**Background**

Campuses, parks and business estates want cold drinks and snacks sold where people happen to be, without a kiosk or a driver. An operator of vending machines asks for a small electric vending vehicle that has no cab, drives itself between pitches, stops for a customer, takes payment and hands out the goods.

**Goals**

- Offer 32 kinds of goods and at least 120 items on one filling: cans up to 66 x 115 mm, and in half of the kinds also bottles up to 225 mm tall.
- Carry 100 kg of goods, and another 200 kg of load on the platform.
- Keep the goods at 8 °C when it is 35 °C outside.
- Reach 45 km/h. Climb a 15% ramp 30 m long when laden, and park on it.
- Cover 60 km and 8 hours of selling on one charge. One person with a trolley changes the battery within 10 minutes.
- Let customers take goods no lower than 0.5 m above the ground. No hand may reach the stock or moving machinery.

**Constraints**

- 300 vehicles a year.
- Fits a bay 3.0 m long, a gate 1.2 m wide and a barrier 2.0 m high. Turns round within 10 m.
- Empty mass 550 kg.
- Supply 72 V, to suit the operator's chargers.
- If power fails, it brakes by itself at 2 m/s² or more.
- Works outdoors in sun, rain and road spray, from -10 to 40 °C.
- Cost to make: 35,000 euros each, with at most 250,000 euros of tooling.
- The maker builds light vehicles and machines. In-house or near by it has casting, machining, moulding and forming of plastics, laminating, printing, sheet and tube work, welding, extrusion, joinery, coating and electronics assembly, and it buys standard vehicle and vending components.

---

**1. What one day asks of the vehicle**

The pieces add up to about 620 kg empty, so I size for 920 kg laden. A 15% ramp then needs 920 x 9.81 x 0.148 = 1.34 kN, plus about 0.14 kN of rolling resistance. A wheel carries up to 2.5 kN, and I double that for bumps.

**2. 32 kinds behind a 1.2 m gate**

- Lockers lose. 120 doors of 75 x 125 mm need 1.1 m², and the cabinet's opening is about 1.33 x 0.62 m.
- A lift that fetches goods would spare them a fall, but it adds two driven axes.
- I choose four trays, two wide and two high, each with eight lanes of 75 mm. A turning wire coil of 85 mm pitch pushes five items along each lane, so 160 fit.
- Goods drop straight into the pickup bin, or onto a 200 mm belt that ends there. From the upper level they fall about 250 mm to the belt and 450 mm to the bin's floor.
- A full lane of 3 kg drags with about 9 N, which asks 9 x 0.085 / 2π = 0.12 N·m of a motor rated at 1.2.

**3. A hatch that never opens onto the stock**

A steel shutter parts the bin from lanes and belt. It draws back only while a solenoid bolt locks the flap. The bin is sunk through the floor: 241 mm stay free under the shutter for a 225 mm bottle, and its floor still lies 556 mm above the ground.

**4. Steel below, aluminium above**

- A self-supporting moulded body would need large tools and hard points for every suspension joint. A welded frame of 40 mm square steel tube needs only jigs.
- Its two main rails lie 220 mm apart, which leaves room for wishbones and steered wheels.
- Above the deck the loads are small, so a cage of 30 x 3 mm aluminium tube carries roof, doors and lidars.

**5. One motor for two wheels**

- Hub motors would need about 200 N·m each on the ramp, and two inverters.
- One 72 V motor of 18 N·m, 65 peak, drives a bought axle of 9.86:1 with a differential. Peak thrust is 65 x 9.86 x 0.95 / 0.269 = 2.26 kN against 1.48 needed. At 11 km/h the ramp takes 10 s, as long as the peak current is allowed.
- Each half shaft is 42CrMo4. Its weakest section, 20.9 mm outside with a 12 mm thread inside, sees 16 x 305,000 / (π x 20.9³ x 0.89) = 191 MPa at peak; quenched and tempered, the steel yields in shear at about 430.

**6. Steering and springs**

- Only the front wheels steer. The rack moves 52 mm each way on arms of 112 mm, which turns the outer wheel by about 27 degrees, so the 1,710 mm wheelbase turns within about 8.4 m.
- Steering at standstill may take about 4 kN at the rack at full lock, an estimate still to be tested. The servo gives 3.3 kN rated and 5 kN peak.
- Double wishbones in front and a trailing rigid axle behind hang on coil-over dampers. The low wheel arches leave only about 24 mm of bump travel.

**7. Brakes that need no current**

- A spring pushes the master cylinder, and an electric cylinder holds it back. When power fails, 1,120 N on a 19 mm piston gives 39 bar at the front discs and, through a reducing valve, less at the rear ones.
- A second brake, on the motor, parks the vehicle: 50 x 9.86 / 0.269 = 1.83 kN at the tyres against 1.34.

**8. The battery leaves on the left**

Customers stand on the right. The 98 kg pack lies low between the axles and slides out to the left on acetal strips, after one lock and two screws. Its plug floats and mates by itself.

**9. Keeping cold in and heat out**

About 4 m² of 25 mm foam leaks some 4 x 0.03 / 0.025 x 27 = 130 W at 27 K, before the doors, their glass and their openings. A 300 W refrigeration module sits ahead of the cabinet, and ducts lead its air up the front wall and along the ceiling.

**10. Skin without costly moulds**

- Injection tools for a roof over 2 m long would use up the tooling money. Roof, bumpers, fenders and surrounds are vacuum formed in ABS. Doors and side panels are flat aluminium and need no mould.
- ABS grows: 1.15 m x 0.08 mm/m·K x 50 K = 4.6 mm at each end of the roof. The roof is therefore fixed at the lidar arch and floats on 6 mm elastic beads.

**11. Cables**

The 72 V lead that runs forward under the deck keeps to the left. Cables pass the deck through rubber membranes, and those to the motor through a gland. Each tray has one loom, with a loop that opens over its 400 mm of travel. Brake pipes end in hoses at the moving joints.

**Making the pieces**

- Frame and suspension links: sawn tube and laser-cut plate, welded, then powder coated. Eyes and taper seats are cut after welding, so heat does not shift them.
- Hubs, spindles, shafts and axle tubes: turned. Splines are hobbed on the shafts and broached in the rear hubs.
- Cabinet, trays and bin: laser-cut sheet, folded where needed.
- Large skins: vacuum formed with draft, then trimmed and drilled.
- Lidar pods and coil adapters: injection moulded; these tools are small.
- Camera blisters and blanking caps: printed in resin.
- Bought: axle gearbox, motor, battery, wheels, dampers, steering, lane motors, slides, refrigeration, lidars, computer and glass.

**Putting it together**

1. Weld and coat the frame. Fit steering, suspension, rear axle and discs.
2. Fit undertray and deck. Build the cabinet on the deck with rack, bin and belt, then slide in the trays.
3. Fit refrigeration, brake unit and electronics in the end bays.
4. Lower the cage over the cabinet and screw it down.
5. Fit roof, arch and surrounds, then the lower skin and the battery.
6. Hang the doors, fit the windows and quarter panels, and put on the wheels.

For service, a bumper comes off after three screws and its plugs, and a fender after four screws; two of these are reached with the door open or, on the left, with the side panel off. For filling, the front door opens first, then the rear one.

**Check against the brief**

- Kinds and items: met, 32 and 160.
- Tallest goods: they fit on paper, cans with 2 mm under the upper trays and bottles, in the upper 16 lanes, with 1 mm under the ceiling duct. Such thin gaps are to be tested.
- 100 kg of goods: met, 25 kg a tray, about 36 with the tray itself, on slides rated at 45. How the slides bear bumps on the road is to be tested.
- Another 200 kg: missed at the front springs. Spread evenly, the full load adds 0.74 kN a wheel; at 27 N/mm that is 27 mm, more than the 24 mm of bump travel, so the front would ride on its stops. Stiffer front springs must keep travel free for bumps; their rate is to be worked out, and they will shake the goods more. The rear springs have as little travel and need over 740 / 24 = 31 N/mm to stay off their stops, which is still to be checked.
- 8 °C: to be tested.
- Speed: met by the drive, 51 km/h at 5,000 rpm. At 45 its rated 5 kW pushes with 5,000 x 0.95 / 12.5 = 380 N, against about 140 of rolling resistance and 150 of air drag. Whether the person detector sees far enough for 45 is still to be checked.
- Ramp: met by calculation, for climbing and parking. Longer climbs are limited by motor heat.
- Range: to be tested. I expect about 9 kWh from a 13 kWh pack.
- Battery change in 10 minutes: to be tested.
- Pickup height: met, 556 mm empty and about 530 fully laden.
- Hand protection: provided by shutter and bolt; to be tested with probes.
- Size: met, 2,707 x 1,150 x 1,736 mm over corner lidar pods, rear bumper and roof lidar, with the wheels straight.
- Turning: met by calculation, 8.4 m.
- Mass: missed, about 620 kg against 550. Even dropping the pack's spare 4 kWh saves only 98 x 4 / 13 = 30 kg, so I ask the buyer: may 620 kg stand?
- Supply: met, with battery, inverter and motor for 72 V.
- Braking without power: to be tested.
- Weather: to be tested.
- Cost and tooling: not costed. Formed skins, flat doors and bought drive parts serve them.
- 300 a year: not shown. That is about six a week; the hours each takes on the welding jigs and forming tools are to be worked out.

Weak spots:

- The contact strip gives only 18 mm after it switches, so it softens a touch at creeping speed and no more. The lidars must prevent the rest. A safety-rated person detector must trip the spring brake in time: at 45 km/h and 2 m/s² that takes 12.5² / (2 x 2) = 39 m plus reaction on the level. Down a 15% ramp only 2 - 9.81 x 0.148 = 0.55 m/s² is left, so the driving computer holds the vehicle to 23 km/h there, which takes 6.4² / (2 x 0.55) = 37 m plus reaction. Where the detector sees less, the vehicle must go slower still.
- Each rear wheel has one bearing, so cornering bends its shaft: about 1 kN at the tyre in a 0.3 g bend, times 0.269 m, is 270 N·m and makes 176 MPa in the 25 mm seat. A kerb may double that. Its fatigue life needs a test. If it breaks, the wheel comes off, so each rear hub must run on its own double-row bearing on the axle tube and leave the shaft only torque; size and room are to be worked out.
- The screen, 1.36 to 1.56 m up, is high for a seated customer. I ask the buyer whether it must serve one; if so, the terminal must move lower.

To do next; the model below has none of these changes yet:

1. Draw and test the person detector and the rear hubs. Both hold up release.
2. Settle the front springs and check the rear ones; they hold it up too.
3. Get the buyer's answers on mass and on the screen's height before ordering for the series.

design.py (build123d, millimetres) builds the pieces and their assembly, and ends with product, the parts list, where each made piece names the folder of its shop programs. Its other words: bodies: what moves as one, the first standing still; joins: how the copies of a body hold; joints: a tree, each at 0 in the pose drawn; stops: copies that meet at the end of a range; loops: pins that close a linkage; couples: gears, screws, belts and cables; rolls: how it runs on the floor; springs: their two ends; cables: drawn only; order: each copy with the way it comes from, and how far; show: about six seconds of the product at work; along: threaded on before the wire is fixed; bends: pressed aside as the other moves; carries: the load of its use; yearly: how many are made in a year; spec: the ratings, loads, sizes and flows of such a product; drives: what moves each axis; tools: tool points with their payload; unit: two parts of one bought reducer or screw. Part 1 of 7:

FILE: design.py
"""Cabless vending vehicle: steel chassis, aluminium cage, formed skin, chilled cabinet with 32 spiral lanes.

x runs forward, y to the left, z up; the vending side is -y. Body pieces have the vehicle's origin as their own.
"""
from functools import cache
from math import acos, copysign, cos, degrees, hypot, radians, sin, sqrt, tan

from build123d import *


ADD, CUT, KEEP = Mode.ADD, Mode.SUBTRACT, Mode.INTERSECT
BOTH = (1, -1)

# Wheels and stance
AXLE_X, AXLE_Z = 855, 269
TYRE_Y, TYRE_W, TREAD_BLOCKS = 402, 165, 62
RIM_R, BEAD_R, BARREL_R = 219, 203, 192
WHEEL_SEAT_Y = 440
WHEEL_PCD, WHEEL_PITCH, PILOT_D, HUB_CAP_D = 112, 1.5, 57.1, 56  # the usual fitting 3 x 112: centre bore 57.1, bolts M12 x 1.5 on 60 degree cones
SPOKES = 6

# Upper body
WALL, GAP, GLUE = 3, 3, 0.12  # of the formed shells; round a flap; the glue line
SIDE_Y = 460
BELT_Z, DOOR_Z = 652, 537
STEP_X = (465, 560)
ROOF_Z, ROOF_FLAT = 1427, 170
ROOF_ARCS = ((5400, 8.3), (350, 78), (1200, 90))  # radius, and the slope at which each arc ends
EDGE_R, CREST, BLACK_Y = 66, 75, 396
LAND_Y, STEP_SLOPE = 435, 74
HEADER_Z = 1277
ROOF_DROP, GLASS_Z, COVER_CROWN = 7, 1240, 24
DOOR_X, PANEL_INSET, SKIN = 995, 75, 2
QUARTER_SCREWS = ((1018, 1238), (1018, 952), (1165, 952), (1018, 673), (1168, 673))
BADGE_AT, BADGE = (1096, 712), (114, 32, 2)  # the plate at the foot of the right rear quarter
VENT_AT, VENT_PITCH, VENT_SLOT = (1097, 755), (21, 15), (15, 7)

# Roof furniture
PUCK_X, PUCK_Z, PUCK_D, HUMP_SLOPE = 940, 1388, 160, 40
BROW_X, BROW_Z, BROW_W, BROW_DRAFT, BROW_R = 1154, 1306, 400, 12, 22
BLEND_R = 14
STEREO_Y, STEREO_Z = 57, 1272
FIN_X = -500
RAIL_X, RAIL_Y, RAIL_T, RAIL_H = (-465, 965), 364, 25, 54
ARCH_X, ARCH_Z, ARCH_FLAT, ARCH_W, ARCH_R, ARCH_LIP = 78, 1655, 48, 172, 16, 36
ARCH_ARCS, ARCH_DRAFT = ((170, 32), (380, 58)), 3
SCREEN_W, SCREEN_H, SCREEN_LEAN, SCREEN_AT = 322, 198, 5, (-478, 1360)
LIDAR_D, LIDAR_H, LIDAR_BAND = 109, 81, (17, 62)
POD_REACH, POD_TURN, POD_R, POD_Z = 160, 45, 68, (654, 696, 741, 784)

# Lower body
WELL_R, WELL_Z, SKIRT_Z, SILL_Z = 320, 254, 155, 212
FLANK_Y, SILL_Y, FLARE_Y = 440, 474, 492
SILL_X = (-425, 392)
SILL_FLAP = (-295, 30, 258, 383)
SILL_LOCK, MARKER_AT, FENDER_SCREW = (-125, 356), (420, 457), (590, 530)
BUMPER_ROWS = (  # height, half width at the seam, nose, crown of the nose, corner radius
    (110, 464, 1254, 24, 76), (170, 479, 1281, 26, 80), (240, 488, 1303, 28, 84), (310, 492, 1316, 30, 86), (380, 492, 1322, 30, 86), (450, 492, 1324, 30, 86),
    (513, 492, 1323, 30, 86), (562, 491, 1319, 30, 84), (608, 486, 1309, 30, 78), (650, 472, 1293, 30, 70), (686, 452, 1273, 30, 62))
BUMPER_DRAFT, CROWN_Y = 3, 420  # the crown is measured so far out
MASK_W, MASK_Z, MASK_R = (400, 372), 500, 50
LAMP_Y, LAMP_Z, CUP_D, LAMP_D = 315, 572, 112, 84
CAP_AT, CAP_D = (1112, 560), 92
SIDE_CAMERA, CAMERA_D, MASK_CAMERA_Z, LIGHT_BAR_Z = (1101, 585), 24, 616, 528
MARKER_D, MARKER_Y, BLISTER_Y = 25, 488, 506
CAM_LOCK_D, CAM_LOCK_FLATS, LOCK_NUT, LOCK_NUT_WAY = 19, 16, (22, 3), 34  # the usual cam lock barrel M19 x 1 with two flats; its nut, and room for the socket
BATTERY_LOCK, BATTERY_LOCK_Y, LOCK_PLATE, PAD_SLOPE = (0, 485), 484, (90, 40), 60
FRONT_SONARS, REAR_SONARS = ((100, 450), (185, 333)), ((215, 310),)  # on the face; one more sits on each corner
CORNER_SONAR = 42
BAR_TIP = (1305, 505)

# Doors
REAR_WINDOW, FRONT_WINDOW, WINDOW_R = (-800, -132, 788, 1188, 1230), (135, 808, 905, 1222, 1222), 58
LOCK_AT = (66, 1043)
FLAP, FLAP_PANE, FLAP_GRIP, FLAP_HINGES = (80, 410, 635, 845), (120, 372, 694, 794), (178, 312, 646, 674), (135, 355)
WINDOW_BORDER, BLIND_X = 22, 490
CORE, CORE_X, LINER, LINER_X, GLASS = 15, 928, 1, 956, 5
HINGE_X, HINGE_Y, HINGE_Z = 1006, 452.5, (730, 1180)


def rad(angle):
    """Sine and cosine."""
    return sin(radians(angle)), cos(radians(angle))


# ---------------------------------------------------------------- features that many pieces use
def across(axis, at=0.0):
    """The plane square to an axis: sketches on it read (y, z), (x, z) or (x, y)."""
    return {"x": Plane.YZ.offset(at), "y": Plane.XZ.offset(-at), "z": Plane.XY.offset(at)}[axis]


def prism(sketch, axis, start, end, mode=ADD):
    """Extrudes a sketch along an axis."""
    way = Vector(*(float(axis == a) for a in "xyz"))
    extrude(across(axis, start) * sketch, amount=abs(end - start), dir=way * (1 if end > start else -1), mode=mode)


def block(x0, x1, y0, y1, z0, z1, mode=ADD):
    with Locations(((x0 + x1) / 2, (y0 + y1) / 2, (z0 + z1) / 2)):
        Box(abs(x1 - x0), abs(y1 - y0), abs(z1 - z0), mode=mode)


def discs(d, spots=((0, 0),)):
    with BuildSketch() as s:
        with Locations(*spots):
            Circle(d / 2)
    return s.sketch


def boss(d, axis, start, end, spots=((0, 0),)):
    prism(discs(d, spots), axis, start, end)


def holes(d, axis, start, end, spots=((0, 0),)):
    prism(discs(d, spots), axis, start, end, CUT)


def shape(*corners, r=0):
    """A polygon; a third number on a corner is its radius, r that of the others."""
    if sum(a[0] * b[1] - b[0] * a[1] for a, b in zip(corners, corners[1:] + corners[:1])) < 0:
        corners = corners[::-1]
    with BuildSketch() as s:
        Polygon(*[c[:2] for c in corners], align=None)
        for c in corners:
            if radius := (c[2] if len(c) > 2 else r):
                fillet(s.vertices().sort_by_distance((*c[:2], 0))[0], radius)
    return s.sketch


def rect(u0, u1, v0, v1, r=0, grow=0):
    (u0, u1), (v0, v1) = sorted((u0, u1)), sorted((v0, v1))
    return shape((u0 - grow, v0 - grow), (u1 + grow, v0 - grow), (u1 + grow, v1 + grow), (u0 - grow, v1 + grow), r=r and r + grow)


def square(side, at=(0, 0), r=0):
    return rect(at[0] - side / 2, at[0] + side / 2, at[1] - side / 2, at[1] + side / 2, r)


def turned(*corners, at=(0, 0, 0), mode=ADD):
    """Revolves (radius, z) corners about an upright axis."""
    revolve(Pos(at) * (Plane.XZ * shape(*corners)), Axis(at, (0, 0, 1)), mode=mode)


def bolt_circle(d, count, first=0):
    return [(d / 2 * rad(first + k * 360 / count)[1], d / 2 * rad(first + k * 360 / count)[0]) for k in range(count)]


def double_d(play=0.2):
    """The hole that keeps a cam lock's barrel from turning."""
    half = (CAM_LOCK_FLATS + play) / 2
    return discs(CAM_LOCK_D + play) & rect(-half, half, -CAM_LOCK_D, CAM_LOCK_D)


def grid(us, vs):
    return [(u, v) for u in us for v in vs]


def folded(points, t, r):
    """The section of bent sheet: t thick to the left of the line through the points, inside radius r."""
    line = [Vector(*p) for p in points]
    ways = [(b - a).normalized() for a, b in zip(line, line[1:])]
    left = [Vector(-w.Y, w.X) for w in ways]
    near, far = [tuple(points[0])], [tuple(line[0] + left[0] * t)[:2]]
    for k in range(1, len(line) - 1):
        turns_left = ways[k - 1].cross(ways[k]).Z > 0
        mitre = (left[k - 1] + left[k]) / (1 + left[k - 1].dot(left[k]))
        near.append((*points[k], r + t * turns_left))
        far.append((*tuple(line[k] + mitre * t)[:2], r + t * (not turns_left)))
    return shape(*near, tuple(points[-1]), tuple(line[-1] + left[-1] * t)[:2], *far[::-1])


def crown_arcs(top, flat, arcs, inset):
    """Centre, radius, first and last slope of each arc of a crowned outline."""
    u, v, a, out = flat, top - inset, 0, []
    for r, b in arcs:
        r -= inset
        cu, cv = u - r * rad(a)[0], v - r * rad(a)[1]
        out.append((cu, cv, r, a, b))
        u, v, a = cu + r * rad(b)[0], cv + r * rad(b)[1], b
    return out


def crown_line(top, flat, arcs, inset, bottom):
    """A level top that falls away through tangent arcs to both sides."""
    with BuildLine() as line:
        Line((-flat, top - inset), (flat, top - inset))
        for side in BOTH:
            for cu, cv, r, a, b in crown_arcs(top, flat, arcs, inset):
                spots = [(side * (cu + r * rad(t)[0]), cv + r * rad(t)[1]) for t in (a, (a + b) / 2, b)]
                ThreePointArc(*spots)
            u, v = spots[-1]
            Line((u, v), (u + side * (v - bottom) * tan(radians(90 - b)), bottom))
    return line.wire()


def crowned(top, flat, arcs, inset, bottom):
    line = crown_line(top, flat, arcs, inset, bottom)
    return Sketch([Face(Wire([*line.edges(), Edge.make_line(line @ 0, line @ 1)]))])


def side_view(inset, bottom=BELT_Z):
    """The upper body seen from the side."""
    return crowned(ROOF_Z, ROOF_FLAT, ROOF_ARCS, inset, bottom)


def roof_z(x, inset=ROOF_DROP):
    for cu, cv, r, a, b in crown_arcs(ROOF_Z, ROOF_FLAT, ROOF_ARCS, inset):
        if abs(x) <= cu + r * rad(b)[0]:
            return cv + sqrt(r * r - max(abs(x) - cu, 0) ** 2)


def end_x(z, inset=ROOF_DROP):
    """Where the end of the upper body lies at a height, and the sine of its slope there."""
    for cu, cv, r, a, b in crown_arcs(ROOF_Z, ROOF_FLAT, ROOF_ARCS, inset):
        if z >= cv + r * rad(b)[1]:
            return cu + sqrt(r * r - (z - cv) ** 2), sqrt(1 - ((z - cv) / r) ** 2)
    return cu + r, 1


def opposite(piece):
    """The piece for the other side of the vehicle."""
    with BuildPart() as p:
        add(piece)
        mirror(about=Plane.XZ, mode=Mode.REPLACE)
    return p.part


END_X = end_x(BELT_Z, 0)[0]
ROOF_TOP = ROOF_Z - ROOF_DROP
CORNER = (END_X - EDGE_R, SIDE_Y - EDGE_R)  # centre of the upright corner's round
POD_AT = (CORNER[0] + POD_REACH * rad(POD_TURN)[1], CORNER[1] + POD_REACH * rad(POD_TURN)[0])
POD_SCREWS_Z, POD_CABLE_Z = (665, 724), 686
BRACKET_X, BRACKET_Z, BRACKET_H = (1128, 1180), 723, 44  # a channel carries each corner lidar on the cage's rib
BRACKET_SCREWS = [(x, BRACKET_Z) for x in (1142, 1164)]
HINGE_SCREWS = [(1008, z + dz) for z in HINGE_Z for dz in (-30, 30)]
SCREEN_CABLE = (110, -420)
COVER_SCREWS, COVER_WAY = ((1160, 830), (1120, 1120)), 14
LIDAR_PINS, DOWEL_SEAT, LIDAR_PLATE_T = [(0, s * 44) for s in BOTH], 3.98, 5  # two dowels of 4 clock each lidar
RIVET_NUTS = {5: (7, 12), 6: (9, 14)}  # hole and length; they give thin walls their threads
# Two filter fans low on the left blow 110 m3/h across inverter and computer, and two outlets lie above them: 320 W and the sun warm the rear bay by 11 K
BAY_FANS, BAY_OUTLETS = ((1088, 775), (889, 775)), ((1080, 1040), (889, 1185))  # behind the middle and up: in the quarter, in the side panel
BAY_VENT, BAY_CUT, VENT_DEPTH, FAN = 150, 125, 18, (120, 38)
BAY_WAYS = ((FAN[0] + 4, BAY_FANS[0]), (108, BAY_OUTLETS[0]))  # through the pillar


# ---------------------------------------------------------------- upper skin
def surround_section(wall, back):
    """The surround's rim as (inset, y): rounded edge, crest, drafted step and land."""
    s, c = rad(STEP_SLOPE)
    step, run = CREST - wall * (1 - c) / s, (SIDE_Y - LAND_Y) * c / s
    with BuildSketch() as rim:
        with BuildLine():
            edge = CenterArc((EDGE_R, SIDE_Y - EDGE_R), EDGE_R - wall, 90, 87)
            crest = Polyline(edge @ 0, (step, SIDE_Y - wall), (step + run, LAND_Y - wall), (100, LAND_Y - wall), (100, back))
            Polyline(crest @ 1, ((edge @ 1).X - ((edge @ 1).Y - back) * tan(radians(3)), back), edge @ 1)
        make_face()
        fillet(rim.vertices().sort_by_distance((step, SIDE_Y - wall, 0))[0], 11.5 - wall)
        fillet(rim.vertices().sort_by_distance((step + run, LAND_Y - wall, 0))[0], 6.5 + wall)
    return rim.sketch


@cache
def surround_body(wall, back, bottom):
    """The white frame of a flank, as a solid."""
    section, foot = surround_section(wall, back), Plane((END_X, 0, bottom), x_dir=(-1, 0, 0), z_dir=(0, 0, -1))
    with BuildPart() as p:
        sweep(foot * section, Plane.XZ * crown_line(ROOF_Z, ROOF_FLAT, ROOF_ARCS, 0, bottom))
        prism(side_view(100, bottom), "y", back, LAND_Y - wall)
    return p.part


@cache
def surround(x0, x1, z0):
    """It is formed in three lengths, which meet in line with the doors' edges"""
    outer, inner = surround_body(0, 380, BELT_Z - 5), surround_body(WALL, 370, BELT_Z - 10)
    with BuildPart() as p:
        add(outer)
        block(x0, x1, BLACK_Y + 2, SIDE_Y + 5, z0, ROOF_Z + 5, KEEP)
        add(inner, mode=CUT)
    return p.part


def pod_plane(z):
    """On the front left corner's round, looking out toward the lidar."""
    s, c = rad(POD_TURN)
    return Plane((CORNER[0] + EDGE_R * c, CORNER[1] + EDGE_R * s, z), x_dir=(-s, c, 0), z_dir=(c, s, 0))


POD_HOLES = ((6.6, POD_SCREWS_Z[0]), (6.6, POD_SCREWS_Z[1]), (12, POD_CABLE_Z))


def make_left_header():
    return surround(0.2 - DOOR_X, DOOR_X - 0.2, HEADER_Z)


def make_right_header():
    """Lies in the left one's frame, and is turned round."""
    plain = make_left_header()
    with BuildPart() as p:
        add(plain)
        holes(12, "z", 1400, ROOF_Z, [(-SCREEN_CABLE[0], -SCREEN_CABLE[1])])
    return p.part


def pillar(front):
    plain = surround(DOOR_X + 0.2, END_X + 5, BELT_Z + 1)
    with BuildPart() as p:
        add(plain)
        holes(COVER_WAY, "y", LAND_Y - 10, LAND_Y + 2, COVER_SCREWS)
        holes(5.5, "y", LAND_Y - 10, LAND_Y + 2, HINGE_SCREWS)
        if front:
            holes(12, "y", LAND_Y - 10, LAND_Y + 2, [VENT_AT, *BRACKET_SCREWS])
            for d, z in POD_HOLES:
                with Locations(pod_plane(z)):
                    Cylinder(d / 2, 20, mode=CUT)
    return p.part


def make_front_left_pillar():
    return pillar(True)


def make_front_right_pillar():
    return opposite(pillar(True))


def make_rear_left_pillar():
    plain = pillar(False)
    with BuildPart() as p:
        add(plain)
        for side, at in BAY_WAYS:
            prism(square(side, at, 6), "y", LAND_Y - 10, LAND_Y + 2, CUT)
    return opposite(p.part)


def make_rear_right_pillar():
    return pillar(False)


def creases(solid, way=-1):
    """Its sharp inside edges; with way 1, the outside ones."""
    sides, found = {}, []
    for face in solid.faces():
        for edge in face.edges():
            sides.setdefault(edge, []).append((face, edge))
    for (a, edge), (b, _) in (pair for pair in sides.values() if len(pair) == 2):
        at = edge @ 0.5
        if way * a.normal_at(at).cross(b.normal_at(at)).dot(edge % 0.5) > 0.05:
            found.append(edge)
    return found


def roof_body(wall, half, bottom):
    """The roof with its two antenna humps and two brows."""
    s, c = rad(BROW_DRAFT)
    low = GLASS_Z - 60
    spread = (BROW_Z - low) * s / c - wall / c
    with BuildPart() as brow:
        with BuildSketch(Plane.XY.offset(low)):
            RectangleRounded(2 * (BROW_X + spread), BROW_W + 2 * spread, 70 + spread)
        extrude(amount=BROW_Z - wall - low, taper=BROW_DRAFT)
        fillet(brow.edges().group_by(Axis.Z)[-1], BROW_R - wall)
    top, run = PUCK_D / 2 + 8 - wall * tan(radians(HUMP_SLOPE / 2)), 118
    rim = PUCK_Z - wall - run * tan(radians(HUMP_SLOPE))
    with BuildPart() as hump:
        turned((0, PUCK_Z - wall), (top, PUCK_Z - wall, 20 - wall), (top + run, rim), (0, rim))
    with BuildPart() as p:
        prism(side_view(ROOF_DROP + wall, bottom), "y", -half, half)
        add(brow.part)
        with Locations(Location((PUCK_X, 0, 0), (0, 0, 180)), (-PUCK_X, 0, 0)):
            add(hump.part)
        fillet(creases(p.part), BLEND_R + wall)
    return p.part


def brow_x(z):
    return BROW_X + (BROW_Z - z) * tan(radians(BROW_DRAFT))


FOOT_SCREWS = grid((ARCH_X - 38, ARCH_X + 38), (-294, 294))
ROOF_CABLES = ((PUCK_X, 0), (-PUCK_X, 0), (FIN_X, 0), (ARCH_X - 70, 258))


@cache
def make_roof():
    outer, inner = roof_body(0, BLACK_Y, 800), roof_body(WALL, BLACK_Y + 10, 790)
    with BuildPart() as p:
        add(outer)
        add(inner, mode=CUT)
        block(-1400, 1400, -500, 500, 700, GLASS_Z + 1, CUT)
        holes(6.6, "z", 1400, ROOF_Z, FOOT_SCREWS)
        holes(12, "z", 1350, ROOF_Z, ROOF_CABLES)
        holes(CAMERA_D, "x", BROW_X - 20, BROW_X + 30, [(s * STEREO_Y, STEREO_Z) for s in BOTH])
        holes(12, "x", -BROW_X + 20, -BROW_X - 30, [(0, STEREO_Z)])
    return p.part


def cover_line(z, inset, half=BLACK_Y):
    """The end cover at one height: bowed most at the belt line, straight under the roof."""
    x = end_x(z, inset)[0]
    bow = COVER_CROWN * (1 - ((z - BELT_Z) / (GLASS_Z - BELT_Z)) ** 2)
    ys = [half * k / 8 for k in range(-8, 9)]
    return Edge.make_spline([Vector(x + bow * max(1 - (y / BLACK_Y) ** 2, 0) ** 1.5, y, z) for y in ys], [Vector(0, 1, 0)] * 2)


COVER_LEVELS = [BELT_Z + 1 + (GLASS_Z - BELT_Z - 2) * k / 16 for k in range(17)]


@cache
def make_end_cover():
    rings = []
    for z in COVER_LEVELS:
        out, inside = cover_line(z, ROOF_DROP), cover_line(z, ROOF_DROP + WALL)
        rings.append(Face(Wire([out, Edge.make_line(out @ 1, inside @ 1), inside, Edge.make_line(inside @ 0, out @ 0)])))
    with BuildPart() as p:
        loft(rings)
    return p.part


def quarter_outline():
    return side_view(PANEL_INSET, BELT_Z + 2) & rect(DOOR_X + 2, 1300, 600, 1400)


def make_rear_quarter():
    with BuildPart() as p:
        prism(quarter_outline(), "y", -SKIN / 2, SKIN / 2)
        holes(6.6, "y", -SKIN, SKIN, QUARTER_SCREWS)
    return p.part


def make_type_plate():
    length, width, t = BADGE
    return plate(rect(-length / 2, length / 2, -width / 2, width / 2, 3), t)


def make_vented_quarter():
    plain = make_rear_quarter()
    with BuildPart() as p:
        add(plain)
        for at in (BAY_FANS[0], BAY_OUTLETS[0]):
            prism(square(BAY_CUT, at), "y", -SKIN, SKIN, CUT)
    return p.part


def make_front_quarter():
    plain = make_rear_quarter()
    with BuildSketch() as vents:
        with Locations([(VENT_AT[0] + (k - (4 - abs(row)) / 2) * VENT_PITCH[0], VENT_AT[1] + row * VENT_PITCH[1]) for row in range(-2, 3) for k in range(5 - abs(row))]):
            SlotOverall(*VENT_SLOT)
    with BuildPart() as p:
        add(plain)
        prism(vents.sketch, "y", -SKIN, SKIN, CUT)
    return p.part


def arch_view(inset, bottom):
    return crowned(ARCH_Z, ARCH_FLAT, ARCH_ARCS, inset, bottom)


def arch_half(z, wall):
    return ARCH_W / 2 - wall + (ARCH_Z - z) * tan(radians(ARCH_DRAFT))


def arch_body(wall, bottom):
    half = lambda z: arch_half(z, wall)
    with BuildPart() as p:
        prism(arch_view(wall, bottom), "x", -ARCH_W, ARCH_W)
        prism(shape((-half(1300), 1300), (half(1300), 1300), (half(1700), 1700), (-half(1700), 1700)), "y", -500, 500, KEEP)
        flanks = p.faces().sort_by(Axis.X)
        fillet([e for f in (flanks[0], flanks[-1]) for e in f.edges() if e.center().Z > bottom + 1], ARCH_R - wall)
    return p.part


def arch_leg(z, inset):
    """y of the arch's straight leg at a height."""
    cu, cv, r, a, b = crown_arcs(ARCH_Z, ARCH_FLAT, ARCH_ARCS, inset)[-1]
    return cu + r * rad(b)[0] + (cv + r * rad(b)[1] - z) / tan(radians(b))


LEG_SLOPE, LEG_SCREW_Z, LEG_SCREW_X, ARCH_CABLE_X = ARCH_ARCS[-1][1], ROOF_TOP + 40, 56, -35


ARCH_CLIP_H, ARCH_CLIP_SLOPES = 8, (20, 38, 56)
LEG_STANDOFF, HOOP_T, HOOP_FLAT, HOOP_FOOT, HOOP_CLIP, HOOP_BEND = 25, 3, 20, 28, 10, 3  # the hoop lies so far inside the shell
HOOP_INSET, LIDAR_SPACER_D = WALL + LEG_STANDOFF, 30
HOOP_Z = ARCH_Z - HOOP_INSET
HOOP_R = round((arch_leg(HOOP_Z, HOOP_INSET) - HOOP_FLAT) / tan(radians(LEG_SLOPE / 2)))


def hoop_half(z):
    return arch_half(z, WALL) - 1


def arch_clip_seats():
    """Under the hoop, along its rear edge."""
    y, z, r = arch_leg(HOOP_Z, HOOP_INSET) - HOOP_R * tan(radians(LEG_SLOPE / 2)), HOOP_Z - HOOP_R, HOOP_R - HOOP_T - 0.18
    return [Plane((ROOF_CABLES[3][0], y + r * s, z + r * c), x_dir=(0, c, -s), z_dir=(0, -s, -c)).location for s, c in map(rad, ARCH_CLIP_SLOPES)]


def make_arch_clip():
    with BuildPart() as p:
        prism(rect(-9, 9, -6, 6, 2), "z", 0, 2)
        prism(shape((-5, 2), (5, 2), (5, ARCH_CLIP_H + 5, 4), (-5, ARCH_CLIP_H + 5, 4)), "x", -6, 6)
        holes(6, "x", -6, 6, [(0, ARCH_CLIP_H)])
        block(-6, 6, -2, 2, ARCH_CLIP_H, ARCH_CLIP_H + 5, CUT)
    return p.part


def leg_plane(x, side):
    """On the outside of a leg, at one of its screws."""
    return Plane((x, side * arch_leg(LEG_SCREW_Z, 0), LEG_SCREW_Z), x_dir=(1, 0, 0), z_dir=(0, side * rad(LEG_SLOPE)[0], rad(LEG_SLOPE)[1]))


@cache
def make_arch():
    outer, inner = arch_body(0, ROOF_TOP + 0.5), arch_body(WALL, ROOF_TOP - 10)
    with BuildPart() as p:
        add(outer)
        add(inner, mode=CUT)
        prism(arch_view(ARCH_LIP, ROOF_TOP - 10), "x", -ARCH_W, ARCH_W, CUT)
        holes(6.6, "z", ARCH_Z - 10, ARCH_Z + 1)
        holes(4.2, "z", ARCH_Z - 10, ARCH_Z + 1, LIDAR_PINS)
        holes(12, "z", ARCH_Z - 10, ARCH_Z + 1, [(ARCH_CABLE_X, 0)])
        with Locations([leg_plane(x * LEG_SCREW_X, side) for x in BOTH for side in BOTH]):
            Cylinder(2.75, 12, mode=CUT)
    return p.part


def rail_outline():
    ends = shape((RAIL_X[0] - 42, 1340), (RAIL_X[1] + 20, 1340), (RAIL_X[1] - 75, 1460), (RAIL_X[1] - 75, 1500), (RAIL_X[0] + 55, 1500))
    with BuildSketch() as s:
        add(side_view(ROOF_DROP - RAIL_H) & ends)
        add(side_view(ROOF_DROP - 0.1), mode=CUT)
        along = s.vertices().sort_by(Axis.X)
        fillet([along[1], along[-2]], 60)
        add(rect(RAIL_X[0] + 8, RAIL_X[1] - 8, 1300, 1500), mode=KEEP)
    return s.sketch


def rail_recess():
    with BuildSketch() as s:
        add((side_view(ROOF_DROP - RAIL_H + 13) - side_view(ROOF_DROP - 12)) & rect(RAIL_X[0] + 70, RAIL_X[1] - 90, 1300, 1500))
        along = s.vertices().sort_by(Axis.X)
        fillet(along[:2] + along[-2:], 12)
    return s.sketch


RAIL_RECESS, RAIL_PILOT = 7, (3.4, 8)
RAIL_SCREWS = [(x, roof_z(x) + RAIL_H / 2) for x in range(-330, 791, 140)]


def make_left_roof_rail():
    with BuildPart() as p:
        prism(rail_outline(), "y", 0, RAIL_T)
        prism(rail_recess(), "y", 0, RAIL_RECESS, CUT)
        prism(rail_recess(), "y", RAIL_T - RAIL_RECESS, RAIL_T, CUT)
        holes(RAIL_PILOT[0], "y", RAIL_RECESS, RAIL_RECESS + RAIL_PILOT[1], RAIL_SCREWS)
    return p.part


def make_right_roof_rail():
    return opposite(make_left_roof_rail())


def make_rail_inlay():
    """Screwed into the recess that faces the roof's middle."""
    with BuildSketch() as s:
        add(rail_recess())
        offset(amount=-0.5)
    return plate(s.sketch, SKIN, (4.5, RAIL_SCREWS))


# ---------------------------------------------------------------- lower skin
def bumper_plan(row, wall, back):
    z, half, nose, crown, corner = row
    half, nose = half - wall[0], nose - wall[1]
    side = lambda x: half - (x - DOOR_X) * tan(radians(BUMPER_DRAFT))
    r = CROWN_Y ** 2 / (2 * crown)
    x = nose - r + sqrt(r * r - side(nose - crown) ** 2)
    with BuildSketch() as s:
        with BuildLine():
            ThreePointArc((x, -side(x)), (nose, 0), (x, side(x)))
            Polyline((x, side(x)), (back, side(back)), (back, -side(back)), (x, -side(x)))
        make_face()
        fillet(s.vertices().group_by(Axis.X)[-1], corner - wall[0])
    return across("z", z) * s.sketch


@cache
def bumper_body(wall, back):
    plans = []
    for k, row in enumerate(BUMPER_ROWS):
        a, b = BUMPER_ROWS[max(k - 1, 0)], BUMPER_ROWS[min(k + 1, len(BUMPER_ROWS) - 1)]
        plans.append(bumper_plan(row, [wall * hypot(1, (b[i] - a[i]) / (b[0] - a[0])) for i in (1, 2)], back))
    with BuildPart() as p:
        loft(plans)
    return p.part


@cache
def bumper_shell():
    outer, inner = bumper_body(0, DOOR_X - 30), bumper_body(WALL, DOOR_X - 40)
    with BuildPart() as p:
        add(outer)
        block(DOOR_X + 2 * SEAM, 1400, -550, 550, SKIRT_Z, BELT_Z - 2, KEEP)
        add(inner, mode=CUT)
    return p.part


def well(grow=0):
    """The wheel opening."""
    r = WELL_R + grow
    return discs(2 * r, [(AXLE_X, WELL_Z)]) + rect(AXLE_X - r, AXLE_X + r, 50, WELL_Z)


def mask_outline(grow=0):
    half = [(MASK_W[1] + grow, MASK_Z - grow, MASK_R + grow), (MASK_W[0] + grow, BELT_Z - 50, 100 + grow), (MASK_W[0] + grow, BELT_Z + 12)]
    return shape(*half, *[(-c[0], *c[1:]) for c in half[::-1]])


def bumper_row(z):
    a, b = next((a, b) for a, b in zip(BUMPER_ROWS, BUMPER_ROWS[1:]) if a[0] <= z <= b[0])
    return [u + (v - u) * (z - a[0]) / (b[0] - a[0]) for u, v in zip(a, b)]


def bumper_x(y, z):
    z, half, nose, crown, corner = bumper_row(z)
    return nose - crown * (y / CROWN_Y) ** 2


def sonar_seats(spots):
    z, half, nose, crown, r = bumper_row(spots[0][1])
    cy = half - (nose - crown - r - DOOR_X) * tan(radians(BUMPER_DRAFT)) - r
    cx, (s, c) = bumper_x(cy, z) - r - 0.6, rad(CORNER_SONAR)
    corners = [Plane((cx + r * c, side * (cy + r * s), z), z_dir=(c, side * s, 0)) for side in BOTH]
    return [Plane((bumper_x(y, z) + 1, side * y, z), z_dir=(1, 0, 0)) for y, z in spots for side in BOTH] + corners


SONAR_D = 19
SEAM_Y, SEAM_Z, SEAM_R, SEAM_DEPTH = 250, 375, 1.5, 1  # the seam round the middle of the rear mask and bumper is a groove


@cache
def seam_lines():
    skin, lines = bumper_body(0, DOOR_X - 30), []
    for ends in [((s * SEAM_Y, BELT_Z + 8), (s * SEAM_Y, SEAM_Z - 2)) for s in BOTH] + [((-SEAM_Y, SEAM_Z), (SEAM_Y, SEAM_Z))]:
        start, end = (Vector(0, *at) for at in ends)
        hits = [max(skin.find_intersection_points(Axis(start + (end - start) * (k / 8), AHEAD)), key=lambda hit: hit[0].X) for k in range(9)]
        lines.append(Edge.make_spline([at + normal * (SEAM_R - SEAM_DEPTH) for at, normal in hits]))
    return lines


def with_seam(plain):
    lines = seam_lines()
    with BuildPart() as p:
        add(plain)
        for line in lines:
            way = line % 0
            with BuildSketch(Plane(line @ 0, x_dir=way.cross(Vector(AHEAD)).cross(way), z_dir=way)):
                Circle(SEAM_R)
            sweep(path=line, mode=CUT)
    return p.part


def bumper(side_hole, at, sonars):
    shell = bumper_shell()
    with BuildPart() as p:
        add(shell)
        prism(well(), "y", -550, 550, CUT)
        prism(mask_outline(1), "x", 1200, 1400, CUT)
        with Locations(sonar_seats(sonars)):
            Cylinder(SONAR_D / 2, 24, mode=CUT)
        holes(side_hole, "y", -550, 550, [at])
    return p.part


@cache
def make_front_bumper():
    return bumper(CAMERA_D, SIDE_CAMERA, FRONT_SONARS)


@cache
def make_rear_bumper():
    return with_seam(bumper(CAP_D, CAP_AT, REAR_SONARS))


def mask(extra):
    shell = bumper_shell()
    with BuildPart() as p:
        add(shell)
        prism(mask_outline(), "x", 1200, 1400, KEEP)
        holes(CUP_D, "x", 1200, 1400, [(s * LAMP_Y, LAMP_Z) for s in BOTH])
        for d, z in [(CAMERA_D, MASK_CAMERA_Z), *extra]:
            holes(d, "x", 1200, 1400, [(0, z)])
    return p.part


def make_front_mask():
    return mask([(12, LIGHT_BAR_Z)])


def make_rear_mask():
    return with_seam(mask([]))


def make_right_cap():
    """Blanks the flank of the rear bumper, and lies in that bumper's frame."""
    skin = bumper_body(0, DOOR_X - 30)
    with BuildPart() as p:
        boss(CAP_D - 0.4, "y", 472, 500, [CAP_AT])
        add(skin, mode=KEEP)
    return p.part


def make_left_cap():
    return opposite(make_right_cap())


def make_left_blister():
    skin = Pos(0, GLUE, 0) * bumper_body(0, DOOR_X - 30)
    x, z = SIDE_CAMERA
    with BuildPart() as p:
        loft([across("y", 474) * rect(x - 58, x + 30, z - 28, z + 30, 20), across("y", BLISTER_Y) * rect(x - 20, x + 20, z - 18, z + 18, 14)])
        add(skin, mode=CUT)
        holes(CAMERA_D + 0.2, "y", 470, 510, [SIDE_CAMERA])
    return p.part


def make_right_blister():
    return opposite(make_left_blister())


def make_camera_hood():
    skin, x = Pos(0.2, 0, 0) * bumper_body(0, DOOR_X - 30), bumper_x(0, MASK_CAMERA_Z)
    with BuildPart() as p:
        loft([across("x", x + dx) * rect(-half, half, MASK_CAMERA_Z - 16, MASK_CAMERA_Z + top, 14) for dx, half, top in ((-10, 40, 22), (11, 18, 16))])
        add(skin, mode=CUT)
        holes(CAMERA_D + 0.2, "x", x - 20, x + 20, [(0, MASK_CAMERA_Z)])
    return p.part


def drawn_in(corners, insets):
    """A clockwise polygon with each side moved inward by its own amount."""
    sides = []
    for a, b, inset in zip(corners, corners[1:] + corners[:1], insets):
        way = (Vector(*b[:2]) - Vector(*a[:2])).normalized()
        sides.append((Vector(*a[:2]) + Vector(way.Y, -way.X) * inset, way))
    meets = [p + u * ((q - p).cross(v).Z / u.cross(v).Z) for (p, u), (q, v) in zip(sides[-1:] + sides, sides)]
    return [(m.X, m.Y, *c[2:]) for m, c in zip(meets, corners)]


SEAM, SILL_DRAFTS = 0.5, (0.06, 0.08)  # half the gap between two lower panels; the slopes of their upper and lower flange
SHOULDER_H, SHOULDER_R, CREASE_Z, CREASE_R, TUCK_Z = 52, 245, (412, 392), 20, 248
# Sill and fenders share one section, which swells into the bumper's. Its y at top edge, shoulder, crease, lower face and bottom edge:
SILL_LINE, FLARE_LINE = (467, 477, 481, SILL_Y, 465), (473, FLARE_Y, FLARE_Y, 490, 478)
FLARE_X, FENDER_FULL_X, FENDER_STEP = 560, 582, 6  # the flare is full here, and the section stays the same from there; from section to section
FRONT_FENDER, REAR_FENDER = (SILL_X[1], 404, 452), (-SILL_X[0], 436, 486)  # seam, and where the lower edge falls to the toe
FENDER_LUGS = ((640, True), (940, True), (517, False))  # two screws in the upper flange and one under the toe
FENDER_GAP, BATTERY_DOOR_GAP = 1.2, 2  # to the flank plate; from the seam


def ramp(x, start, end, radii):
    """The height of a line that steps from one level to another, with rounded corners."""
    slope = (end[1] - start[1]) / (end[0] - start[0])
    for (u, v), r, way in zip((start, end), radii, BOTH):
        reach = r * (hypot(1, slope) - 1) / abs(slope)
        run = way * (x - u) + reach
        if run < reach * (1 + 1 / hypot(1, slope)):
            return v + way * copysign(r - sqrt(r * r - max(run, 0) ** 2), slope)
    return start[1] + slope * (x - start[0])


def flank_corners(top, bottom, flare, back):
    """The lower skin's section, clockwise from its upper flange; flare runs from 0 at the sill to 1 at the wheel."""
    edge, shoulder, crease, face, tuck = (a + (b - a) * flare for a, b in zip(SILL_LINE, FLARE_LINE))
    upper, lower = (lambda y: (y, top - (y - FLANK_Y) * SILL_DRAFTS[0])), (lambda y: (y, bottom + (y - FLANK_Y) * SILL_DRAFTS[1]))
    return [upper(back), upper(edge), (shoulder, top - SHOULDER_H), (crease, CREASE_Z[0]), (face, CREASE_Z[1]), (face, TUCK_Z), lower(tuck), lower(back)]


def flank_section(corners, wall, insets):
    radii = (0, 8 - wall, SHOULDER_R - wall, CREASE_R - wall, CREASE_R + wall, 40 - wall, 8 - wall, 0)
    return shape(*drawn_in([(*c, r) for c, r in zip(corners, radii)], [*insets, 0]))


def fender_corners(kind, x, back):
    seam, heel, toe = kind
    part = min(max((x - seam) / (FLARE_X - seam), 0), 1)
    top = ramp(x, (STEP_X[0] + 1, DOOR_Z - 2), (STEP_X[1] + 1, BELT_Z - 2), (20, 40))
    return flank_corners(top, ramp(x, (heel, SILL_Z), (toe, SKIRT_Z), (16, 16)), part * part * (3 - 2 * part), back)


def fender_section(kind, x, wall, back):
    """Where the skin slopes along the vehicle, the section cuts its wall aslant."""
    before, here, after = ([Vector(*c) for c in fender_corners(kind, x + dx, back)] for dx in (-0.5, 0, 0.5))
    slopes = [(here[k + 1] - here[k]).normalized().cross((after[k] + after[k + 1] - before[k] - before[k + 1]) / 2).Z for k in range(len(here) - 1)]
    return across("x", x) * flank_section(fender_corners(kind, x, back), wall, [wall * hypot(1, slope) for slope in slopes])


@cache
def fender_body(kind, wall, back):
    start = kind[0] - FENDER_STEP
    count = round((FENDER_FULL_X - start) / FENDER_STEP)
    sections = [fender_section(kind, start + (FENDER_FULL_X - start) * k / count, wall, back) for k in range(count + 1)]
    with BuildPart() as p:
        loft(sections)
        extrude(sections[-1], amount=DOOR_X + 20 - FENDER_FULL_X, dir=(1, 0, 0))
    return p.part


def fender_lug_planes(end, side):
    return [flange_plane(end * x, SILL_SCREW_Y, side, upper, (BELT_Z - 2, SKIRT_Z)) for x, upper in FENDER_LUGS]


@cache
def fender(kind):
    """It runs flush into sill and bumper, and comes off after four screws."""
    outer, inner = fender_body(kind, 0, FLANK_Y - 2), fender_body(kind, WALL, FLANK_Y - 10)
    with BuildPart() as p:
        add(outer)
        block(kind[0] + SEAM, DOOR_X, FLANK_Y + FENDER_GAP, 500, 0, 700, KEEP)
        add(inner, mode=CUT)
        prism(well(), "y", FLANK_Y, 500, CUT)
        holes(6.6, "y", 480, 500, [FENDER_SCREW])
        with Locations(fender_lug_planes(1, 1)):
            Cylinder(3, 4 * WALL, mode=CUT)
        if kind == FRONT_FENDER:
            holes(MARKER_D, "y", 460, 500, [MARKER_AT])
    return p.part


def make_front_left_fender():
    return fender(FRONT_FENDER)


def make_front_right_fender():
    return opposite(fender(FRONT_FENDER))


def make_rear_right_fender():
    return fender(REAR_FENDER)


def make_rear_left_fender():
    return opposite(fender(REAR_FENDER))


# The sill panel is screwed to six lugs through its flanges; the middle screws place it, and it grows under the heads of the others
SILL_SCREW_XS, SILL_SCREW_Y, SILL_HOLES, SILL_LUG = [sum(SILL_X) / 2 + 360 * k for k in (-1, 0, 1)], 10, (8, 5.5, 8), (30, 18)
SILL_WASHER = (14, 5, 1)
LEAF_SCREW_Y, LEAF_SCREW_PITCH, LEAF_BED = 14, 17, 0.1  # the battery door's hinge leaves are bedded in adhesive and screwed
SILL_AXIS, SILL_HINGES = (SILL_Y - 9, SILL_FLAP[2] - 10), (-240, -25)
SILL_STUDS, SILL_HINGE_SCREWS = ([(x + s * 12, SILL_AXIS[1] + up) for x in SILL_HINGES for s in BOTH] for up in (33, -18))


def sill_section(wall, back):
    corners = flank_corners(DOOR_Z - 2, SILL_Z, 0, back)
    return flank_section(corners, wall, [wall] * (len(corners) - 1))


def flange_plane(x, out, side, upper, levels=(DOOR_Z - 2, SILL_Z)):
    """On the outside of a lower panel's flange, so far out from the flank."""
    z, up, slope = (levels[0], 1, SILL_DRAFTS[0]) if upper else (levels[1], -1, SILL_DRAFTS[1])
    return Plane((x, side * (FLANK_Y + out), z - up * slope * out), x_dir=(side * up, 0, 0), z_dir=(0, side * slope, up))


SILL_SCREWS = [flange_plane(x, SILL_SCREW_Y, -1, upper) for upper in (True, False) for x in SILL_SCREW_XS]


def sill_body(wall, back, past, pad):
    """pad: with an upright seat for the battery door's lock"""
    x, z = BATTERY_LOCK
    face = lambda grow: rect(x - LOCK_PLATE[0] / 2, x + LOCK_PLATE[0] / 2, z - LOCK_PLATE[1] / 2, z + LOCK_PLATE[1] / 2, 8, grow - wall * tan(radians(PAD_SLOPE / 2)))
    foot = SILL_LINE[0] - 1
    with BuildPart() as p:
        prism(sill_section(wall, back), "x", SILL_X[0] - past, SILL_X[1] + past)
        if pad:
            loft([across("y", foot - wall) * face(4 + (BATTERY_LOCK_Y - foot) / tan(radians(PAD_SLOPE))), across("y", BATTERY_LOCK_Y - wall) * face(4)])
            fillet(p.edges().group_by(Axis.Y)[-1], 6.5 - wall)
    return p.part


def sill(pad):
    outer, inner = sill_body(0, FLANK_Y + GLUE, -(BATTERY_DOOR_GAP if pad else SEAM), pad), sill_body(WALL, FLANK_Y - 10, 10, pad)
    with BuildPart() as p:
        add(outer)
        add(inner, mode=CUT)
    return p.part


def battery_leaf_screws():
    return [flange_plane(x + k * LEAF_SCREW_PITCH, LEAF_SCREW_Y, 1, False) for x in BATTERY_HINGES for k in (-1, 0, 1)]


def make_battery_door():
    """The left sill"""
    plain = sill(True)
    with BuildPart() as p:
        add(plain)
        holes(CAM_LOCK_D + 1, "y", SIDE_Y, BATTERY_LOCK_Y, [BATTERY_LOCK])
        with Locations(battery_leaf_screws()):
            Cylinder(2.25, 4 * WALL, mode=CUT)
    return p.part


def make_lock_plate():
    """Bonded inside the battery door, whose plastic would not hold the barrel's flats"""
    return plate(rect(-LOCK_PLATE[0] / 2, LOCK_PLATE[0] / 2, -LOCK_PLATE[1] / 2, LOCK_PLATE[1] / 2, 8), SKIN, openings=[double_d()])


def make_sill_panel():
    plain = opposite(sill(False))
    with BuildPart() as p:
        add(plain)
        prism(rect(*SILL_FLAP, 24), "y", -480, -460, CUT)
        for at, d in zip(SILL_SCREWS, 2 * SILL_HOLES):
            with Locations(at):
                Cylinder(d / 2, 4 * WALL, mode=CUT)
    return p.part


def make_sill_lug():
    (length, width), root = SILL_LUG, (WALL + LUG_T) * max(SILL_DRAFTS) - SILL_SCREW_Y
    return plate(rect(-length / 2, length / 2, root, root + width, 2), LUG_T, (5, [(0, 0)]))


def make_sill_washer():
    return sleeve(*SILL_WASHER, 0)


def make_sill_flap():
    with BuildPart() as p:
        prism(rect(*SILL_FLAP, 24, -GAP), "y", -SILL_Y, -SILL_Y + WALL)
        prism(Pos(SILL_LOCK) * double_d(), "y", -480, -460, CUT)
        holes(4, "y", -480, -460, SILL_STUDS)
    return p.part


# ---------------------------------------------------------------- pods
SCREEN_PLACE = Location((0, *SCREEN_AT), (SCREEN_LEAN, 0, 0))


def screen_pod_body(wall, past):
    """A cup whose mouth is y = 0 and whose underside lies on the surround."""
    y, z = SCREEN_AT
    s, c = rad(SCREEN_LEAN)
    mouth = [(y - past * c - h * s, z - past * s + h * c) for h in (-past * 0.1, SCREEN_H + past * 0.1)]
    corners = [*mouth, (-438, z + SCREEN_H * c - 1, 24 - wall), (-BLACK_Y + 4, 1482, 30 - wall), (-BLACK_Y + 4, z + 16)]
    seat = discs(2 * (EDGE_R + wall), [(EDGE_R - SIDE_Y, ROOF_Z - EDGE_R)])
    with BuildSketch() as side:
        add(shape(*drawn_in(corners, (0, wall, wall, wall, wall))))
        add(seat, mode=CUT)
        fillet(side.vertices().sort_by_distance((-SIDE_Y, z, 0))[0], 11 - wall)
        fillet(side.vertices().sort_by_distance((-BLACK_Y, ROOF_Z, 0))[0], 11 - wall)
    upright = Rot(0, 0, -SCREEN_LEAN) * Pos(-y, -z) * side.sketch
    half = lambda depth: SCREEN_W / 2 - wall - depth * tan(radians(4))
    with BuildPart() as p:
        prism(upright, "x", -SCREEN_W, SCREEN_W)
        prism(shape((-half(-40), -40), (half(-40), -40), (half(150), 150), (-half(150), 150)), "z", -50, 300, KEEP)
        flanks = p.faces().sort_by(Axis.X)
        fillet([e for f in (flanks[0], flanks[-1]) for e in f.edges() if e.center().Y > 0.1 - past], 9 - wall)
    return p.part


@cache
def make_screen_pod():
    outer, inner = screen_pod_body(0, 0), screen_pod_body(WALL, 5)
    with BuildPart() as p:
        add(outer)
        add(inner, mode=CUT)
        with Locations(SCREEN_PLACE.inverse() * Pos(*SCREEN_CABLE, ROOF_Z - 5)):
            Cylinder(6, 30, mode=CUT)
    return p.part


POD_FLOOR = POD_Z[1] - LIDAR_BAND[0]  # the lidar stands here
POD_POST_X, POD_DRAFT = -60, 1  # the front of the post between lidar and body
POD_CAP_SCREWS = [(-76, s * 28) for s in BOTH]


def pod_plan(r):
    """The lidar's axis is the origin, x points away from the body."""
    with BuildSketch() as s:
        with BuildLine():
            front = CenterArc((0, 0), r, -98, 196)
            Polyline(front @ 1, (-POD_REACH, r - 22), (-POD_REACH, 22 - r), front @ 0)
        make_face()
    return s.sketch


def drafted(plan, z0, z1, mode=ADD):
    extrude(across("z", z0) * plan, amount=z1 - z0, taper=POD_DRAFT, mode=mode)


def body_corner():
    with BuildPart() as p:
        prism(Pos(-POD_REACH, 0) * Rot(0, 0, -45) * rect(-300, EDGE_R, -300, EDGE_R, EDGE_R, 0.13), "z", 600, 850)
    return p.part


def pod_back(z, foot):
    """The radius of the back wall's inside, about the centre of the body's corner."""
    return EDGE_R + 2.7 + (z - foot) * tan(radians(POD_DRAFT))


def pod_cup(wall):
    foot, deck, top = POD_Z[:3]
    well, lean = LIDAR_D / 2 + 0.6 + wall, 20 * tan(radians(POD_DRAFT))
    with BuildPart() as p:
        drafted(pod_plan(POD_R - wall), foot, deck - wall)
        drafted(pod_plan(POD_R - 4 - wall) & rect(-POD_REACH, POD_POST_X - wall, -80, 80), foot, top - wall)
        turned((0, POD_FLOOR - wall), (well, POD_FLOOR - wall, WALL / 2 + wall), (well + lean, deck), (0, deck), mode=CUT)
        if not wall:
            fillet(creases(p.part), WALL / 2)
    return p.part


def pod_lid(wall):
    with BuildPart() as p:
        drafted(pod_plan(POD_R - 4 - wall), POD_Z[2], POD_Z[3] - wall)
        fillet([e for e in p.edges().group_by(Axis.Z)[-1] if e.center().X > 10 - POD_REACH], 14 - wall)
    return p.part


def pod_core(body, foot):
    inside = body(WALL)
    with BuildPart() as p:
        add(inside)
        turned((0, foot), (pod_back(foot, foot), foot), (pod_back(foot + 90, foot), foot + 90), (0, foot + 90), at=(-POD_REACH, 0, 0), mode=CUT)
        fillet([edge for edge in creases(p.part, 1) if (edge @ 0.5).Z > foot + 0.1], WALL / 2)
    return p.part


def pod_shell(body, foot):
    outside, corner, core = body(0), body_corner(), pod_core(body, foot)
    with BuildPart() as p:
        add(outside)
        add([corner, core], mode=CUT)
    return p.part


def pod_base_blank():
    shell = pod_shell(pod_cup, POD_Z[0])
    with BuildPart() as p:
        add(shell)
        holes(6.6, "z", POD_Z[0], POD_FLOOR)
        holes(4.2, "z", POD_Z[0], POD_FLOOR, LIDAR_PINS)
        holes(4.5, "z", POD_Z[1], POD_Z[2], POD_CAP_SCREWS)
    return p.part


def make_pod_base():
    blank = pod_base_blank()
    with BuildPart() as p:
        add(blank)
        holes(6.6, "x", -POD_REACH, EDGE_R + 8 - POD_REACH, [(0, z) for z in POD_SCREWS_Z])
        holes(12, "x", -POD_REACH, 3 - LIDAR_D / 2, [(0, POD_CABLE_Z)])
    return p.part


POD_PLATE = (56, POD_Z[0] + 2, POD_Z[2] + 10)  # degrees of the corner's round, bottom, top


def make_pod_plate():
    """Spreads the pod's screws over the inside of the pillar; the centre of the corner's round is the origin."""
    (s, c), r = rad(POD_PLATE[0] / 2), EDGE_R - WALL
    with BuildPart() as p:
        prism((discs(2 * r) - discs(2 * (r - WALL))) & shape((0, 0), (2 * r * c, -2 * r * s), (2 * r * c, 2 * r * s)), "z", *POD_PLATE[1:])
        for d, z in POD_HOLES:
            holes(d, "x", 0, EDGE_R, [(0, z)])
    return p.part

def make_pod_bracket():
    """Its web is screwed to the rib and its two arms are welded to the pod plate; the centre of the corner's round is the origin."""
    (back, front), web, half, r = (x - CORNER[0] for x in BRACKET_X), RIB_Y + RIB_T - CORNER[1], BRACKET_H / 2, EDGE_R - 2 * WALL
    arm = shape((back, web), (front, web), (front, web + 10, 3), (front + 20, web + 10, 10), (r, 44), (26, r + 4), (0, 32, 10), (back, web + 22, 4))
    with BuildPart() as p:
        prism(folded([(EDGE_R, half), (web, half), (web, -half), (EDGE_R, -half)], WALL, WALL), "x", back, EDGE_R)
        prism(arm & (discs(2 * r) + rect(back, 0, web, r - 1)), "z", -half, half, KEEP)
        holes(5.5, "y", web, web + WALL, [(x - CORNER[0], 0) for x, z in BRACKET_SCREWS])
    return p.part


def make_pod_cap():
    shell, foot, top = pod_shell(pod_lid, POD_Z[2]), POD_Z[2], POD_Z[3] - WALL
    with BuildPart() as p:
        add(shell)
        for u, v in POD_CAP_SCREWS:
            turned((1.75, foot), (3.7, foot), (4.05, top + 0.5), (1.4, top + 0.5), at=(u, v, 0))
    return p.part


# ---------------------------------------------------------------- doors
DOOR_IN = SIDE_Y - SKIN - CORE - LINER  # the doors' inner face
FLAP_AXIS = (SIDE_Y - 0.5, FLAP[3] - 1.5)
DOOR_STUDS, FLAP_STUDS = ([(x + s * 11, FLAP_AXIS[1] + side * 13) for x in FLAP_HINGES for s in BOTH] for side in BOTH)  # flush studs carry the flap's hinges
DOOR_LAP, FLAP_SEAT = 14, 8  # the rear door reaches so far behind the front one, and the seal into the hatch
HATCH_LIP_T, HATCH_LIP_BEND = 1.5, 0.5
HATCH, HATCH_TOP = (*FLAP[:3], 813), 796  # the hole in the core; that in the liner ends under the shutter
STILE_W, STILE_Z, STAY_AT, STAY_ANCHOR_X = 60, (670, 1245), (940, 1230), 850
LEAF_SCREWS = [(974, z + dz) for z in HINGE_Z for dz in (-32, 0, 32)]


def door_outline(inset=0, near=1.5, far=DOOR_X - 2):
    """The front door; the rear one is its mirror image."""
    corners = [(near, 1500), (far, 1500), (far, BELT_Z + 2), (STEP_X[1] - 1, BELT_Z + 2, 44 + inset), (STEP_X[0] - 1, DOOR_Z + 2, 12), (near, DOOR_Z + 2)]
    return shape(*drawn_in(corners, (0, 0, inset, inset, inset, 0))) & side_view(PANEL_INSET + inset, 500)


def flipped(sketch):
    with BuildSketch() as s:
        add(sketch)
        mirror(about=Plane.YZ, mode=Mode.REPLACE)
    return s.sketch


def window(size, inset=0):
    x0, x1, z0, top0, top1 = size
    corners = [(x0, z0), (x0, top0), (x1, top1), (x1, z0)]
    return shape(*drawn_in(corners, [inset] * 4), r=WINDOW_R - inset)


def knuckle_notches():
    return [rect(x - 19, x + 19, FLAP_AXIS[1] - 4.5, FLAP_AXIS[1] + 4.5) for x in FLAP_HINGES]


def door_layer(outline, openings, depth, t):
    with BuildPart() as p:
        prism(outline, "y", depth - SIDE_Y, depth - SIDE_Y + t)
        for opening in openings:
            prism(opening, "y", -SIDE_Y - 1, -DOOR_IN + 1, CUT)
    return p.part


def make_front_door_skin():
    return door_layer(door_outline(), [window(FRONT_WINDOW), rect(*FLAP, 22), *knuckle_notches(), Pos(LOCK_AT) * double_d(), discs(4, DOOR_STUDS)], 0, SKIN)


def make_front_door_core():
    pockets = [rect(x - 20, x + 20, FLAP[3] - 26, FLAP[3] + 23, 3) for x in FLAP_HINGES]
    return door_layer(door_outline(12, DOOR_LAP + 5, CORE_X), [window(FRONT_WINDOW), rect(*HATCH, 22), *pockets, discs(LOCK_NUT_WAY, [LOCK_AT])], SKIN, CORE)


def make_front_door_liner():
    view = window(FRONT_WINDOW, WINDOW_BORDER) & rect(0, BLIND_X, BELT_Z, ROOF_Z)
    return door_layer(door_outline(12, DOOR_LAP + 5, LINER_X), [view, rect(*FLAP[:3], HATCH_TOP + FLAP_SEAT, 22, -FLAP_SEAT), discs(LOCK_NUT_WAY, [LOCK_AT]), discs(5.5, [STAY_AT])], SKIN + CORE, LINER)


def make_hatch_seal():
    """Its leg lines the hole in the core; the flap's springs bend its free lip back."""
    lip = SKIN - HATCH_LIP_BEND
    ring = door_layer(rect(*HATCH, 22), [rect(*HATCH, 22, -FLAP_SEAT)], lip, CORE + HATCH_LIP_BEND)
    with BuildPart() as p:
        add(ring)
        prism(rect(*HATCH, 22, -HATCH_LIP_T), "y", lip + HATCH_LIP_T - SIDE_Y, -DOOR_IN, CUT)
    return p.part


def make_door_stile():
    """Bonded between skin and liner; it takes the screws of the hinges and the stay."""
    return plate(rect(CORE_X, CORE_X + STILE_W, *STILE_Z), CORE, (5, [*LEAF_SCREWS, STAY_AT]))


STAY_EYE = (23, 3)


def make_stay_eye():
    return plate(rect(-7, STAY_EYE[0], -7, 7, 6), STAY_EYE[1], (5.5, [(0, 0)]))


def make_door_lip():
    """Covers the gap over a door."""
    with BuildPart() as p:
        prism((side_view(PANEL_INSET - 5) - side_view(PANEL_INSET + 4)) & rect(1.5, DOOR_X - 2, GLASS_Z, ROOF_Z), "y", -0.75, 0.75)
    return p.part


def make_rear_door_skin():
    return door_layer(flipped(door_outline()), [window(REAR_WINDOW)], 0, SKIN)


def make_rear_door_core():
    return door_layer(flipped(door_outline(12, -DOOR_LAP, CORE_X)), [window(REAR_WINDOW)], SKIN, CORE)


def make_rear_door_liner():
    return door_layer(flipped(door_outline(12, -DOOR_LAP, LINER_X)), [window(REAR_WINDOW, WINDOW_BORDER), flipped(discs(5.5, [STAY_AT]))], SKIN + CORE, LINER)


def window_frame(size):
    return door_layer(window(size, 0.3), [window(size, WINDOW_BORDER)], GLASS, SKIN + CORE - GLASS)


def make_front_window_frame():
    return window_frame(FRONT_WINDOW)


def make_rear_window_frame():
    return window_frame(REAR_WINDOW)


def make_window_blind():
    """Closes the part of the front window that lies ahead of the cabinet."""
    return door_layer(window(FRONT_WINDOW, WINDOW_BORDER + 0.3) & rect(BLIND_X, DOOR_X, BELT_Z, ROOF_Z), [], GLASS, SKIN + CORE - GLASS)


def double_glass(size):
    """A stepped sealed unit: the outer pane lies on the frame, the gap and the inner pane in it."""
    with BuildPart() as p:
        prism(window(size, 2), "y", -SIDE_Y, GLASS - SIDE_Y)
        prism(window(size, WINDOW_BORDER + 0.5) & rect(-DOOR_X, BLIND_X - 0.5, BELT_Z, ROOF_Z), "y", GLASS - SIDE_Y, SKIN + CORE - SIDE_Y)
    return p.part


def make_front_glass():
    return double_glass(FRONT_WINDOW)


def make_rear_glass():
    return double_glass(REAR_WINDOW)


def make_pickup_flap():
    return door_layer(rect(*FLAP, 22, -3), [rect(*FLAP_PANE, 12), rect(*FLAP_GRIP, 3), *knuckle_notches(), discs(4, FLAP_STUDS)], 0, SKIN)


def make_flap_frame():
    return door_layer(rect(*FLAP_PANE, 12, 9), [rect(*FLAP_PANE, 12, -7)], SKIN, WALL)


def make_flap_pane():
    return door_layer(rect(*FLAP_PANE, 12, -1), [], 0, SKIN)


# Each side panel is screwed down all round: to bosses on the header and on the cabinet's back, and to a stile and a rail of the cage
SIDE_SCREWS = ((60, 1315), (330, 1310), (600, 1300), (780, 1289), (60, 620), (430, 620), (60, 1000), (500, 1000))
PANEL_STILE, PANEL_RAIL, PANEL_RAIL_Z, PANEL_EDGE_X = (50, 40, 3), (40, 20, 2), 673, 975
PANEL_STILE_Z = (PANEL_RAIL_Z + PANEL_RAIL[0] / 2, 1265)
PANEL_STILE_HOLES, PANEL_RAIL_HOLES = [174 * (k - 1.5) for k in range(4)], (250, 600, 790, PANEL_EDGE_X)
EDGE_SCREWS = [(PANEL_EDGE_X, sum(PANEL_STILE_Z) / 2 + z) for z in PANEL_STILE_HOLES] + [(x, PANEL_RAIL_Z) for x in PANEL_RAIL_HOLES]
STOP_BUTTON = (-930, 1000)  # beside the stile
INLET_AT, INLET_CUT = (760, 1000), 223  # the condenser draws its air here, far from where it blows out under the deck


def side_panel(outline, screws, more=()):
    """The left side is closed by two plain panels"""
    with BuildPart() as p:
        prism(outline, "y", SIDE_Y - SKIN, SIDE_Y)
        holes(6.6, "y", 450, 470, screws)
        for d, at in more:
            holes(d, "y", 450, 470, [at])
    return p.part


def make_front_side_panel():
    return side_panel(door_outline() - square(INLET_CUT, INLET_AT), [*SIDE_SCREWS, *EDGE_SCREWS])


def louvred_filter(frame, cut):
    """Its louvres slope down and outward."""
    half = cut / 2
    with BuildPart() as p:
        prism(square(cut - 0.6), "z", -VENT_DEPTH, 0)
        prism(square(frame, r=6), "z", 0, 5)
        for v in range(11 - int(half), int(half) - 30, 15):
            prism(shape((v, 5), (v + 11, 5), (v + 25, -VENT_DEPTH), (v + 14, -VENT_DEPTH)), "x", 5 - half, half - 5, CUT)
    return p.part


def make_air_inlet():
    return louvred_filter(250, INLET_CUT)
